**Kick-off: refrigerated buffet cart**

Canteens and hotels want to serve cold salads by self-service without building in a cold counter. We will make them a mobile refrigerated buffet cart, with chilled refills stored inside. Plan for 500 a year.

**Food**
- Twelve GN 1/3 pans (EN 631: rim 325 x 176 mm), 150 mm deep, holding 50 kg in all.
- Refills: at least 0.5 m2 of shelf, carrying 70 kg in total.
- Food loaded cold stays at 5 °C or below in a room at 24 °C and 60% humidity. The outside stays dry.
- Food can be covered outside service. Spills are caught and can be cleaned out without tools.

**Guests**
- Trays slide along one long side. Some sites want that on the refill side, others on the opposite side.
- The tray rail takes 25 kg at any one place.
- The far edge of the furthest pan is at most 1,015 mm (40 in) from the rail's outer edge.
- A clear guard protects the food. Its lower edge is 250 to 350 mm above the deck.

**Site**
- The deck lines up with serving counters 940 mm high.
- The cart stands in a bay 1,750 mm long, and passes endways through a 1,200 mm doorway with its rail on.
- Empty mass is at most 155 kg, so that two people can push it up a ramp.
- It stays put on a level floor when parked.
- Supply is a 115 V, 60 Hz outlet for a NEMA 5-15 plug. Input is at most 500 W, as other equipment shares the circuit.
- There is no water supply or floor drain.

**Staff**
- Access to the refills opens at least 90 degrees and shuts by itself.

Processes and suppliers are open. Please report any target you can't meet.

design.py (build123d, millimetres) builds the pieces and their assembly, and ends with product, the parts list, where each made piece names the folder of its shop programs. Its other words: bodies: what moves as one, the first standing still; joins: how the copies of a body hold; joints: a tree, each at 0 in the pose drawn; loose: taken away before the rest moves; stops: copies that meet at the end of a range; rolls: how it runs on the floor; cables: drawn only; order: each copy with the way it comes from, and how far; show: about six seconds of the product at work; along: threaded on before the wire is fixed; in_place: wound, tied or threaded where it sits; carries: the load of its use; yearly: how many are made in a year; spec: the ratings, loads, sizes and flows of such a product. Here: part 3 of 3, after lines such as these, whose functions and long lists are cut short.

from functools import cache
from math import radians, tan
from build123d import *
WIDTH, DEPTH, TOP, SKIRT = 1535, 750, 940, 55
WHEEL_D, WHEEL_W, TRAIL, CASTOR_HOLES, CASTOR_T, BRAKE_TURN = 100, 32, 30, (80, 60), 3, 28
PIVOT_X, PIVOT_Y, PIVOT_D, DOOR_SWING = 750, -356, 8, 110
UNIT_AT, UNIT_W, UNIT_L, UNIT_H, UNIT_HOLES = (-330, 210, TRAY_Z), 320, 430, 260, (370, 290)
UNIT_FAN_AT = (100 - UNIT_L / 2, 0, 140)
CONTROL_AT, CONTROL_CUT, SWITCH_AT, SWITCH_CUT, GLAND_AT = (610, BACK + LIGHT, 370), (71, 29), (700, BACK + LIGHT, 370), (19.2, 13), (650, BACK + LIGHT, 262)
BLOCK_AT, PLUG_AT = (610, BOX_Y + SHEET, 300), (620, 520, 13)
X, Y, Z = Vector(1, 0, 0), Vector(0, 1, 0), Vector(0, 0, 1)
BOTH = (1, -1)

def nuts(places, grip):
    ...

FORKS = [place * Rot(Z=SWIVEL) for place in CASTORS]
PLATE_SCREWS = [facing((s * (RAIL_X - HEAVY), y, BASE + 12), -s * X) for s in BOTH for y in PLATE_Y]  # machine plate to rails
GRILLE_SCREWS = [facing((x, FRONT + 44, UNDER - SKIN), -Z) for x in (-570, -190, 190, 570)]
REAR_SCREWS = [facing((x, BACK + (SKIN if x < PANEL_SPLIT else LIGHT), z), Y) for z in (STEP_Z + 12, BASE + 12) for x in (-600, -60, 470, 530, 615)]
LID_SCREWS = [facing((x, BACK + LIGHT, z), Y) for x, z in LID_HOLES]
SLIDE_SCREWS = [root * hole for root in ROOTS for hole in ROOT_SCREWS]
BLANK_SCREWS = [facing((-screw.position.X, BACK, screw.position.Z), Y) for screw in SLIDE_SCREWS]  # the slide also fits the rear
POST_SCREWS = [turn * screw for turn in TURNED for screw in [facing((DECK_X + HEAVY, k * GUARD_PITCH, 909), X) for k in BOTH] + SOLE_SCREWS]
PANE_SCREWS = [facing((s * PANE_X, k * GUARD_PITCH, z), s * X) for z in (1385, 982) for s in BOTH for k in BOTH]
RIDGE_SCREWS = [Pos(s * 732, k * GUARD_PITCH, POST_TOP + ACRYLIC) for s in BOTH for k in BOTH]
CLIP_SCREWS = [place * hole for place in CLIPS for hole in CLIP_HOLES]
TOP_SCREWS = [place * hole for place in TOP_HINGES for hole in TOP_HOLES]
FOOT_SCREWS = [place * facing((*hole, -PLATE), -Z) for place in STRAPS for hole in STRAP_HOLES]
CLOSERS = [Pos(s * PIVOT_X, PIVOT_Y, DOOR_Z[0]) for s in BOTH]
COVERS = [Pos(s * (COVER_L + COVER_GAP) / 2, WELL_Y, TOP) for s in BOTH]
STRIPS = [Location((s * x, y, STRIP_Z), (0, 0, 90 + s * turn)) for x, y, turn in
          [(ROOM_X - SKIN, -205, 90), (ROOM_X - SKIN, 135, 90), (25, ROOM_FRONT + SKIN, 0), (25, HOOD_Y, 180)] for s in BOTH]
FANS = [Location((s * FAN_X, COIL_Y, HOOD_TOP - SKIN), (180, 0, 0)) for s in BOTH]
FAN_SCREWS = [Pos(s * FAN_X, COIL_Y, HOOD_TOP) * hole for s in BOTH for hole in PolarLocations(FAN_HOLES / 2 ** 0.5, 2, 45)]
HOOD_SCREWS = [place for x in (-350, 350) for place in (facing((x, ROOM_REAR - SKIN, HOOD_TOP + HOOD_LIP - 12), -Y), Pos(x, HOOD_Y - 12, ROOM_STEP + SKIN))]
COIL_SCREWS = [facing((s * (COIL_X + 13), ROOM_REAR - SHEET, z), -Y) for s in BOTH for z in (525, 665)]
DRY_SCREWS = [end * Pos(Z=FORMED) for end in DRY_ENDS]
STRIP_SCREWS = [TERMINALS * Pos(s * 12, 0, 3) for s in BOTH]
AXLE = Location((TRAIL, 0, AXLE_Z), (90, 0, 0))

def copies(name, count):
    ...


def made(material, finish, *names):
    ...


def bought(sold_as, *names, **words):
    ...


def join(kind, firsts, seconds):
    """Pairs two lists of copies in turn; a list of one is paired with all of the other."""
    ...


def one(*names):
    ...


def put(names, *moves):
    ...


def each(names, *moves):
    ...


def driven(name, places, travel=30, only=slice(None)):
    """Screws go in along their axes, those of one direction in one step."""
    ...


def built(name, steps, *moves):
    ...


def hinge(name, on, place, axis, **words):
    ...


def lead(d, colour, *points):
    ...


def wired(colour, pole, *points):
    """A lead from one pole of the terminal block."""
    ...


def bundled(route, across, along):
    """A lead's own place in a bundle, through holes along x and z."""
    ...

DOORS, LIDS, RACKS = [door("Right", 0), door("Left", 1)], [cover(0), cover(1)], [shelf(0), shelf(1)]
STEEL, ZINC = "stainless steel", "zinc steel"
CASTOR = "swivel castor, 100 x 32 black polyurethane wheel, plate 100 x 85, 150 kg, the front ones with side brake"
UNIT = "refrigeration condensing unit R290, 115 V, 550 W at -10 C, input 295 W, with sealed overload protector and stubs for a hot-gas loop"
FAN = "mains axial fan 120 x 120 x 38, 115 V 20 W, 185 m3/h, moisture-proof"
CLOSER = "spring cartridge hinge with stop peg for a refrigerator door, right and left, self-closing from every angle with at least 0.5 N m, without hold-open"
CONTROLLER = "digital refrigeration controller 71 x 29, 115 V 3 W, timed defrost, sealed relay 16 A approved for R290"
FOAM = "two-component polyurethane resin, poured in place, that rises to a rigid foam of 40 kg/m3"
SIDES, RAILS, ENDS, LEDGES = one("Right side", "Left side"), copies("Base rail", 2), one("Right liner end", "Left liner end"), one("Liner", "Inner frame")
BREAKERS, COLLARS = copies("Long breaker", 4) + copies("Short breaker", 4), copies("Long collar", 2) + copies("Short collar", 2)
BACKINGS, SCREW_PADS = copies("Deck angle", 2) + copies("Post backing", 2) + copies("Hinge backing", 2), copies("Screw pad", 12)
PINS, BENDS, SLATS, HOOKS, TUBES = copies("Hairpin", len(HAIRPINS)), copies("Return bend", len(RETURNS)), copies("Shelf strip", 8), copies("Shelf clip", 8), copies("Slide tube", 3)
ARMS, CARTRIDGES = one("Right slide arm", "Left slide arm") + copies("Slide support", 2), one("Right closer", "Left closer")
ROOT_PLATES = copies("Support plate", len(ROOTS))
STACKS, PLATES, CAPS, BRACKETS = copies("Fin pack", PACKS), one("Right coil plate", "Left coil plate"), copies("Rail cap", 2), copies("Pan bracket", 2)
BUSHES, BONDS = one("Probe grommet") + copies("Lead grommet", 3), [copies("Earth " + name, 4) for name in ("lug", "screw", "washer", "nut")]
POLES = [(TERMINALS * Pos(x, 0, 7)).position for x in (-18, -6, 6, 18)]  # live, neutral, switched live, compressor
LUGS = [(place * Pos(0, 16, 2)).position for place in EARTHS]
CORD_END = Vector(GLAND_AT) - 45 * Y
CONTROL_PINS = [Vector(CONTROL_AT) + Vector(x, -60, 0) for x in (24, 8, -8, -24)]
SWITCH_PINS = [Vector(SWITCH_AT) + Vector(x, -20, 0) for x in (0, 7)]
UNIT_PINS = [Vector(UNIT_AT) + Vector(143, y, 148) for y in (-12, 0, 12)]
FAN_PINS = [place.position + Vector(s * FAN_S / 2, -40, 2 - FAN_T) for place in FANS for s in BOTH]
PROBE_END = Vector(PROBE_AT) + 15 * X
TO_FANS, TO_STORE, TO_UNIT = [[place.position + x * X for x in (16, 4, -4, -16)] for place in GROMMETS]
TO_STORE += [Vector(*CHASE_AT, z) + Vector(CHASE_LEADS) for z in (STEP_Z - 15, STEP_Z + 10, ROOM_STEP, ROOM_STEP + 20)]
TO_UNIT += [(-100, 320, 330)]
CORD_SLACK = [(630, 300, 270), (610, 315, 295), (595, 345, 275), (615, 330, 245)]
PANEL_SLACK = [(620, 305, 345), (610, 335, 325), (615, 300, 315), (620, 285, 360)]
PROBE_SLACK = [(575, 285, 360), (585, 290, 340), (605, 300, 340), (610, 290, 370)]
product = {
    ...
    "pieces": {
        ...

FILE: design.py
        **made("stainless steel 304", STEEL, "Deck", "Liner", "Right liner end", "Left liner end", "Inner frame", "Trough", "Divider", "Coil hood", "Right coil plate", "Left coil plate",
               "Shelf strip", "Shelf clip", "Top hinge", "Foot hinge", "Hinge pin", "Cover end", "Handle", "Upright", "Beam", "Corner clip",
               "Right slide arm", "Left slide arm", "Slide support", "Slide tube", "Support plate", "Upright sole", "Air duct"),
        **made("galvanised steel DX51D", ZINC, "Deck angle", "Post backing", "Hinge backing", "Closer backing", "Screw pad", "Base rail",
               "Rail cap"),
        **made("aluminium 5052-H32", "aluminium", "Bottom skin", "Back skin", "Machine plate", "Air baffle", "Pan bracket", "Wiring box", "Service cover", "Control panel"),
        **made("structural steel S355", "light grey paint", "Shelf frame", "Shelf wire"),
        **made("aluminium 1050-H14", "black paint", "Fin pack"),
        **made("copper", "black paint", "Hairpin", "Return bend"),

        **made("copper", "copper", "Inlet sleeve", "Capillary", "Suction tail", "Suction line", "Liquid line"),
        **made("stainless steel 316", STEEL, "Hot gas loop"),
        **made("acrylic", "clear", "Canopy", "End pane", "Cover"),
        **made("PVC", "grey plastic", "Long breaker", "Short breaker", "Pipe sleeve", "Long retainer", "Short retainer"),
        **made("PVC", "light grey plastic", "Long collar", "Short collar"),
        **made("ABS", "white plastic", "Door liner", "Drip tray", "Drain tube"),
        **made("PP", "white plastic", "Drying pan", "Loop clip"),
        **made("acetal (POM)", "black plastic", "Pivot block"),
        **made("TPE", "black rubber", "Long gasket", "Short gasket"),
        **made("foam", "black rubber", "Pipe plug"),
        **bought("closed-cell foam pipe insulation, bore 13, wall 6, slit and self-sealing", "Pipe lagging", material="foam", finish="black rubber", grams=25),
        **bought("double-sided acrylic foam tape, 50 wide, 1.1 thick", "Tray tape", material="foam", finish="grey rubber", grams=2),
        **bought("double-sided closed-cell foam tape, 20 wide, 6 thick", "Tray pad", material="foam", finish="grey rubber", grams=1),
        **bought(FOAM, "Cabinet foam", material="polyurethane resin", finish="grey plastic", grams=6400),
        **bought(FOAM, "Right door foam", "Left door foam", material="polyurethane resin", finish="grey plastic", grams=670),
        **bought("flexible magnetic strip 9 x 3", "Long magnet", "Short magnet", material="ferrite in rubber", finish="black rubber", grams=65),
        **bought("food pan GN 1/3, 150 deep", "Food pan", material="PP", finish="white plastic", grams=300),
        **bought(CASTOR, "Castor plate", "Castor fork", material=ZINC, finish=ZINC, grams=330),
        **bought(CASTOR, "Brake lever", material=ZINC, finish=ZINC, grams=55),
        **bought(CASTOR, "Castor wheel", material="PA6", finish="black plastic", grams=210),
        **bought(CLOSER, "Right closer", "Left closer", material=ZINC, finish="blackened steel", grams=120),
        **bought(CLOSER, "Closer shaft", material=ZINC, finish="blackened steel", grams=16),
        **bought(UNIT, "Condensing unit", material="steel and copper", finish="black paint", grams=15900),
        **bought(UNIT, "Relay box", material="PA6 V0", finish="black plastic", grams=90),
        **bought(UNIT, "Condenser fan", material="aluminium", finish="aluminium", grams=120),
        **bought(FAN, "Fan frame", material="PBT-GF30", finish="black plastic", grams=180),
        **bought(FAN, "Fan rotor", material="PA6", finish="dark grey plastic", grams=210),
        **bought(CONTROLLER, "Controller", material="ABS V0", finish="black plastic", grams=130),
        **bought(CONTROLLER, "Display", material="acrylic", finish="red, lit", grams=1),
        **bought("NTC temperature probe 6 x 30 with its lead", "Probe", material="PP", finish="black plastic", grams=5),
        **bought("rectangular rocker switch 21 x 15, cut-out 19.2 x 13, 1-pole, 10 A, sealed, approved for R290", "Mains switch", material="PA6", finish="black plastic", grams=4),
        **bought("terminal block, 4 poles, 4 mm2, 450 V, 32 A", "Terminal block", material="PA6", finish="white plastic", grams=14),
        **bought("crimp ring terminal M4, 0.5-1.5 mm2", "Earth lug", material="copper", finish="tin", grams=1),
        **bought("supply cord SJT 16/3, 3 m, with moulded earthed plug to NEMA 5-15P, 125 V 13 A", "Mains plug", material="PVC", finish="black plastic", grams=27),
        **bought("cable gland M16 x 1.5, cable 4.5 to 10 mm, nylon", "Cord gland", material="PA6", finish="black plastic", grams=6,
                 threads=[{"male": True, "d": 16, "pitch": 1.5, "from": [0, 0, 0], "to": [0, 0, -7]}]),
        **bought("locknut M16 x 1.5, nylon", "Gland nut", material="PA6", finish="black plastic", grams=1,
                 threads=[{"male": False, "d": 16, "pitch": 1.5, "from": [0, 0, 0], "to": [0, 0, 5]}]),
        **bought("sensor grommet, bore 5.8, for a 10 hole in 1 mm sheet", "Probe grommet", material="rubber", finish="black rubber", grams=1, flexible=True),
        **bought("cable grommet, bore 7, for a 10 hole in 1 mm sheet", "Lead grommet", material="rubber", finish="black rubber", grams=1, flexible=True),
        **bought("hole plug 10 mm, flat head 13, panel 0.8 to 3.2", "Deck plug", material="PA6", finish="light grey plastic", grams=0.5),
        **bought("hole plug 25 mm, flat head 30, panel 0.8 to 3.2", "Pour plug", material="PA6", finish="light grey plastic", grams=2),
        **bought("serrated lock washer DIN 6798 A, M4", "Earth washer", material=STEEL, finish=STEEL, grams=0.15),
        **bought("plastic washer M5, 5.3 x 15 x 1.2, wide, nylon", "Pane washer", "Ridge washer", "Clip washer", material="PA6", finish="clear", grams=0.2),
        **bought("NYLON M12", "Door washer"),
        **bought("ISO4017 M8x16", "Castor bolt", "Unit bolt"),
        **bought("ISO4032 M8", "Castor nut", "Unit nut"),
        **bought("ISO7380 M6x12", "Top hinge screw", "Foot hinge screw", "Upright screw", "Slide screw", "Blank screw", finish=STEEL),
        **bought("ISO7380 M5x20", "Pane screw", finish=STEEL),
        **bought("ISO7380 M5x16", "Ridge screw", "Clip screw", finish=STEEL),
        **bought("ISO7380 M5x12", "Handle screw", finish=STEEL),
        **bought("ISO7040 M5", "Pane nut", "Ridge nut", "Clip nut", finish=STEEL),
        **bought("ISO7380 M4x8", "Cover screw", "Earth screw", finish=STEEL),
        **bought("ISO7045 M4x45", "Fan screw", finish=STEEL),
        **bought("ISO4032 M4", "Fan nut", "Earth nut", finish=STEEL),
        **bought("TAPPING 4.2x9.5", "Plate screw", "Grille screw", "Rear screw", "Lid screw", "Closer screw", "Coil screw", "Hood screw", "Pan screw", finish=STEEL),
        **bought("TAPPING 4.2x13", "Block screw", finish=STEEL),
        **bought("TAPPING 2.9x9.5", "Terminal screw"),
    },
    "bodies": {
        "cabinet": SIDES,
        "right door": DOORS[0][0], "left door": DOORS[1][0], "right cover": LIDS[0][0], "left cover": LIDS[1][0],
        "condenser fan": one("Condenser fan"),
        **{f"{body} {k + 1}": [copy] for body, name, count in (("swivel", "Castor fork", 4), ("wheel", "Castor wheel", 4), ("brake", "Brake lever", 2), ("fan", "Fan rotor", 2))
           for k, copy in enumerate(copies(name, count))},
    },
    "joins": [
        # spot welds on the laps of the shell, glue where aluminium meets steel, TIG on the liner's corners and the slide, resistance welds on the shelves
        *join("weld", one("Face frame"), SIDES), *[bond for name in one("Bottom skin", "Back skin") for bond in join("glue", [name], SIDES)],
        *join("weld", one("Bottom skin"), one("Back skin")), *join("glue", one("Bottom skin"), one("Face frame") + RAILS), *join("weld", SIDES, RAILS),
        *join("weld", one("Liner"), ENDS + one("Inner frame")), *join("weld", one("Inner frame"), ENDS + SLATS[4:6]),
        *join("weld", one("Deck"), SIDES + one("Face frame") + BACKINGS[:4]), *join("glue", one("Deck"), one("Back skin")),
        *join("weld", one("Bottom skin"), one("Wiring box", "Air baffle")), *join("glue", one("Bottom skin"), BACKINGS[4:]),
        *join("weld", one("Machine plate"), BRACKETS + one("Air baffle")), *join("weld", RAILS, CAPS),
        *join("weld", copies("Upright", 2), copies("Upright sole", 2)), *join("weld", ARMS, ROOT_PLATES),
        *join("weld", ENDS, SLATS[:2]), *join("weld", ENDS, SLATS[2:4]), *join("weld", one("Coil hood"), SLATS[6:] + one("Air duct")),
        *join("glue", one("Bottom skin"), SCREW_PADS[:4]), *join("weld", one("Liner"), SCREW_PADS[4:]),
        *[weld for arm in ARMS for weld in join("weld", [arm], TUBES)], *RACKS[0][1], *RACKS[1][1],
        # the foam bonds all that it is poured against
        *join("glue", one("Cabinet foam"), SIDES + ENDS + BREAKERS + COLLARS + BACKINGS + one("Bottom skin", "Back skin", "Face frame", "Deck", "Liner", "Inner frame", "Pipe sleeve")),
        *DOORS[0][1], *DOORS[1][1], *join("press", copies("Top hinge", 2), copies("Hinge pin", 2)),
        # the hairpins are expanded in the collars of the fins and plates; the circuit is brazed by torch
        *[fit for holder in STACKS + PLATES for fit in join("press", [holder], PINS)],
        *join("solder", BENDS, PINS[:-1]), *join("solder", BENDS, PINS[1:]),
        *[[a, b, "solder"] for line in (one("Hot gas loop", "Condensing unit", "Liquid line", "Capillary", "Inlet sleeve") + PINS[:1], PINS[-1:] + one("Suction tail", "Suction line", "Condensing unit"))
          for a, b in zip(line, line[1:])],
        *join("solder", one("Liquid line", "Capillary"), one("Suction line", "Suction tail")),
        *join("glue", one("Pipe lagging"), one("Suction tail", "Liquid line")), ["Pipe plug-1", "Pipe sleeve-1", "press"], ["Probe-1", "Probe grommet-1", "press"],
        *join("press", one("Right coil plate", "Wiring box"), BUSHES), ["Drain tube-1", "Drip tray-1", "glue"],
        *[bond for tape in one("Tray tape") + copies("Tray pad", 2) for bond in join("glue", [tape], one("Drip tray", "Liner"))],
        *join("weld", one("Drying pan"), copies("Loop clip", 2)), *join("snap", copies("Loop clip", 2), one("Hot gas loop")),
        *join("snap", one("Control panel"), one("Controller", "Mains switch")), *join("snap", one("Deck"), copies("Deck plug", 8)), *join("snap", one("Back skin"), copies("Pour plug", 2)),
        *join("rests", SLATS, HOOKS), *[[f"Shelf frame-{k % 2 + 1}", hook, "rests"] for k, hook in enumerate(HOOKS)],
        *join("rests", one("Trough"), ENDS + LEDGES), *[rest for bar in copies("Divider", 3) for rest in join("rests", [bar], LEDGES)],
        *[[pan, support, "rests"] for k, pan in enumerate(copies("Food pan", 12)) for support in (one("Trough") + copies("Divider", 3) + one("Trough"))[k // 3:k // 3 + 2]],
    ],
    "joints": [
        *[hinge(name, "cabinet", CLOSERS[k], BOTH[k] * Z, range=[0, DOOR_SWING], holds_by=[CARTRIDGES[k], f"Closer shaft-{k + 1}"]) for k, name in enumerate(("right door", "left door"))],
        *[{"name": name, "type": "slide", "on": "cabinet", "moves": name, "at": list(place.position), "axis": [0, 0, 1], "range": [0, 200], "loose": True}
          for name, place in zip(("right cover", "left cover"), COVERS)],
        *[hinge(f"swivel {k}", "cabinet", place, Z) for k, place in enumerate(FORKS, 1)],
        *[hinge(f"wheel {k}", f"swivel {k}", place * AXLE, (place * AXLE).z_axis.direction) for k, place in enumerate(FORKS, 1)],
        *[hinge(f"brake {k}", f"swivel {k}", place * AXLE, -(place * AXLE).z_axis.direction, range=[0, BRAKE_TURN], holds_by=[f"Brake lever-{k}", f"Castor fork-{k}"])
          for k, place in enumerate(FORKS[:2], 1)],
        *[hinge(f"fan {k}", "cabinet", place, Z) for k, place in enumerate(FANS, 1)],
        hinge("condenser fan", "cabinet", Pos(UNIT_AT) * Pos(UNIT_FAN_AT), X),
    ],
    "stops": [{"joint": name, "at": angle, "between": pair} for k, name in enumerate(("right door", "left door"))
              for angle, pair in ((0, [f"Long gasket-{2 * k + 1}", "Face frame-1"]), (DOOR_SWING, [CARTRIDGES[k], f"Foot hinge-{k + 1}"]))],
    "rolls": {"along": list(FORKS[0].x_axis.direction * -1), "wheels": [[f"wheel {k}", f"Castor wheel-{k}"] for k in (1, 2, 3, 4)]},
    "cables": [
        lead(8.4, "black", Vector(PLUG_AT) - 46 * Y, Vector(GLAND_AT) + Vector(-10, 70, -110), Vector(GLAND_AT) + 45 * Y, GLAND_AT, CORD_END),
        *[lead(2.8, colour, CORD_END, *bundled(CORD_SLACK, 3 * k, 0), end + Vector(0, 12, -22), end)
          for colour, k, end in zip(("black", "white", "green"), (0, 1, -1), (POLES[0] - 10 * Z, POLES[1] - 10 * Z, LUGS[0]))],
        *[wired(colour, pole, *bundled(PANEL_SLACK, 3 * pole, 3), pin - 30 * Y, pin) for colour, pole, pin in zip(("black", "brown"), (0, 2), SWITCH_PINS)],
        *[wired(colour, pole, *bundled(PANEL_SLACK, -3 * pole, 0), pin - 20 * Y, pin) for colour, pole, pin in zip(("white", "brown", "red"), (1, 2, 3), CONTROL_PINS)],
        *[wired(colour, pole, *bundled(TO_UNIT, s * 1.2, -1.2), pin + 40 * X, pin) for colour, pole, s, pin in zip(("white", "red"), (1, 3), BOTH, UNIT_PINS)],
        lead(2.8, "green", LUGS[1], LUGS[1] + Vector(0, 20, -15), *bundled(TO_UNIT, 0, 1.2), UNIT_PINS[2] + 40 * X, UNIT_PINS[2]),
        # the liner, with the coil and the fans, is bonded to earth at a coil plate
        lead(2.2, "green", LUGS[2], LUGS[2] + Vector(0, 20, -15), TO_STORE[0] + Vector(90, 0, 0), *bundled(TO_STORE, 0, 1.5), LUGS[3] + Vector(170, 0, -20), LUGS[3] + Vector(20, 20, 0), LUGS[3]),
        # the fans run all the time; their leads and the probe's pass the plug in the pipe sleeve
        *[wired(colour, pole, *bundled([*TO_STORE, TO_FANS[0] + Vector(170, 30, -15), *TO_FANS], s * 1.2, -0.6), FAN_PINS[0] + s * 2 * Y) for colour, pole, s in (("white", 1, 1), ("brown", 2, -1))],
        *[lead(2.2, colour, *[pin + s * 2 * Y for pin in FAN_PINS[1:3]]) for colour, s in (("white", 1), ("brown", -1))],
        *[lead(1.5, "grey", *bundled([CONTROL_PINS[3], CONTROL_PINS[3] - 18 * Y, *PROBE_SLACK, *TO_STORE, PROBE_END + Vector(150, 25, 0), PROBE_END + 60 * X, PROBE_END], s * 1.8, 1.2)) for s in BOTH],
    ],
    "order": [
        put(one("Bottom skin")), put(SCREW_PADS[:4], 300 * Z), put(RAILS, -100 * Z), put(BACKINGS[4:], 300 * Z),
        put(one("Machine plate"), -60 * Z), *driven("Plate screw", PLATE_SCREWS), put(BRACKETS + CAPS + one("Air baffle", "Wiring box"), 400 * Y), put(SIDES[:1], 100 * X), put(SIDES[1:], -100 * X),
        put(one("Face frame"), -100 * Y), put(one("Back skin"), 100 * Y),
        *built("liner", [put(one("Liner")), put(SCREW_PADS[5:8:2], -250 * Z), put(SCREW_PADS[4:8:2] + SCREW_PADS[8:], 50 * Y),
                         *[step for k, s in enumerate(BOTH) for step in built(f"liner end {k + 1}", [put([ENDS[k]]), put(SLATS[k:4:2], -s * 100 * X)], s * 100 * X)],
                         *built("liner front", [put(one("Inner frame")), put(SLATS[4:6], 100 * Y)], -100 * Y)], 700 * Z),
        *built("deck", [put(one("Deck")), put(BACKINGS[:1], 50 * Y, -80 * Z), put(BACKINGS[1:2], -50 * Y, -80 * Z), put(BACKINGS[2:4], -100 * Z)], 100 * Z),
        *each(COLLARS, 100 * Z), *each(BREAKERS, -150 * Y), put(one("Pipe sleeve"), 100 * Z, -150 * Y, 450 * Z),
        *driven("Blank screw", BLANK_SCREWS), {"put": one("Cabinet foam"), "in_place": "poured"}, put(copies("Deck plug", 8), 30 * Z), put(copies("Pour plug", 2), 30 * Y),
        *[put([f"{name}-{k}" for name in ["Castor plate", "Castor fork", "Castor wheel"] + ["Brake lever"] * (k < 3)], -50 * Z) for k in (1, 2, 3, 4)],
        *[put(copies("Castor bolt", 16)[k::4], -20 * Z, BOTH[k < 2] * 200 * X) for k in range(4)], put(copies("Castor nut", 16), 30 * Z),
        put(one("Condensing unit", "Relay box", "Condenser fan"), 3 * Z, 400 * Y),
        put(copies("Unit bolt", 4)[::2], 20 * Z, -150 * Y, -200 * Z), put(copies("Unit bolt", 4)[1::2], 20 * Z, 100 * Y), put(copies("Unit nut", 4), -50 * Z),
        *built("drying pan", [put(one("Drying pan")), put(copies("Loop clip", 2), 50 * Z)], 3 * Z, 400 * Y),
        *driven("Pan screw", DRY_SCREWS), put(one("Hot gas loop"), 14 * X, 45 * Z, 400 * Y),
        *built("lines", [put(one("Suction line")), put(one("Liquid line"), 100 * Y)], 14 * X, 20 * Z, 400 * Y),
        put(one("Pipe plug"), 100 * Z, -150 * Y, 450 * Z),
        *built("drip tray", [put(one("Drip tray")), put(one("Tray tape") + copies("Tray pad", 2), -30 * Z), put(one("Drain tube"), -30 * Z)], 315 * Z, -150 * Y, 460 * Z),
        *built("evaporator", [put(PLATES[1:]), *each(STACKS + PLATES[:1], 50 * X), put(PINS, -700 * X), put(BENDS, 50 * X),
                              *each(one("Inlet sleeve", "Suction tail", "Capillary"), 250 * X), put(BUSHES[:2], 30 * X),
                              *[put(names[3:], way * 30 * X) for names, way in zip(BONDS, (1, 1, -1, -1))]], 190 * Z, -150 * Y, 460 * Z),
        *driven("Coil screw", COIL_SCREWS, 700), put(one("Probe"), 40 * X, -600 * Y), {"put": one("Pipe lagging"), "in_place": "opened"},
        *built("hood", [put(one("Coil hood")), put(SLATS[6:] + one("Air duct"), -150 * Y), *[put([f"Fan frame-{k}", f"Fan rotor-{k}"], 150 * Y) for k in (1, 2)],
                        *driven("Fan screw", FAN_SCREWS, 60), put(copies("Fan nut", 4), -30 * Z)], 1 * Z, -150 * Y, 500 * Z),
        *driven("Hood screw", HOOD_SCREWS),
        put(BUSHES[2:], 30 * X), put(one("Terminal block"), 150 * Y), *driven("Terminal screw", STRIP_SCREWS),
        *[put(names[:3], 150 * Y) for names in BONDS[:2]], *[put(names[:3], -12 * Y, -180 * X, 200 * Y) for names in BONDS[2:]],
        *built("controls", [put(one("Control panel")), put(one("Controller", "Display"), 80 * Y), put(one("Mains switch", "Cord gland"), 40 * Y), put(one("Gland nut"), -80 * Y)], 100 * Y),
        put(one("Mains plug"), 100 * Y), put(one("Service cover"), 50 * Y), *driven("Rear screw", REAR_SCREWS), *driven("Lid screw", LID_SCREWS),
        *[step for k in (1, 2) for step in built(f"top hinge {k}", [put([f"Top hinge-{k}"]), put([f"Hinge pin-{k}"], -30 * Z)], -30 * Z, -100 * Y)],
        *driven("Top hinge screw", TOP_SCREWS), *DOORS[0][2], *DOORS[1][2], put(copies("Door washer", 2), -30 * Z),
        put(copies("Foot hinge", 2), -15 * Z, -200 * Y), *driven("Foot hinge screw", FOOT_SCREWS, 25),
        put(one("Toe grille"), -3 * Z, -150 * Y), *driven("Grille screw", GRILLE_SCREWS),
        *[put([hook], 4.5 * Z, 100 * strip.x_axis.direction, 500 * Z) for hook, strip in zip(HOOKS, STRIPS)], *RACKS[0][2], *RACKS[1][2],
        put(one("Trough"), 250 * Z), put(copies("Divider", 3), 100 * Z), put(copies("Food pan", 12), 250 * Z),
        *built("slide", [put(ARMS[:1]), put(TUBES, -50 * X), put(ARMS[1:2], -50 * X), put(ARMS[2:], -60 * Z), put(ROOT_PLATES, 50 * Y)], -100 * Y),
        *[put(copies("Slide screw", 4)[2 * k:2 * k + 2], -25 * Y, -s * 40 * X, -100 * Z) for k, s in enumerate(BOTH)], *driven("Slide screw", SLIDE_SCREWS, only=slice(4, None)),
        *[step for k in (1, 2) for step in built(f"upright {k}", [put([f"Upright-{k}"]), put([f"Upright sole-{k}"], -60 * Z)], 100 * Z)],
        *driven("Upright screw", POST_SCREWS), put(one("Beam"), 100 * Z), put(copies("End pane", 2), 500 * Z),
        *driven("Pane washer", PANE_SCREWS), *driven("Pane screw", PANE_SCREWS), *driven("Pane nut", nuts(PANE_SCREWS, 0)),
        put(one("Canopy"), 250 * Z), *driven("Ridge washer", RIDGE_SCREWS), *driven("Ridge screw", RIDGE_SCREWS), put(copies("Ridge nut", 4), -250 * Z, -500 * Y),
        put(copies("Corner clip", 4), 250 * Z), *driven("Clip screw", CLIP_SCREWS),
        *[put([copy], -14 * screw.z_axis.direction, -100 * Z, screw.position.Y * Y) for name in ("Clip washer", "Clip nut") for copy, screw in zip(copies(name, 8), CLIP_SCREWS)],
        *LIDS[0][1], *LIDS[1][1],
    ],
    "show": [
        {"move": {"roll": 250}, "seconds": 1},
        {"move": {"brake 1": BRAKE_TURN, "brake 2": BRAKE_TURN}, "light": True, "seconds": 0.5},
        {"move": {"right door": 100, "left door": 100}, "seconds": 1.5},
        {"move": {"right cover": 180, "left cover": 180, "fan 1": 1440, "fan 2": 1440, "condenser fan": 1080}, "seconds": 1.5},
        {"move": {"right door": 0, "left door": 0}, "seconds": 1.5},
    ],
    "carries": [{"on": RACKS[0][0], "newtons": 400}, {"on": RACKS[1][0], "newtons": 400}, {"on": TUBES, "newtons": 300}, {"on": copies("Food pan", 12), "newtons": 600}],
    "spec": {"size": [WIDTH, None, 1420], "grams": 155000, "volts": 115, "watts": 340},
}
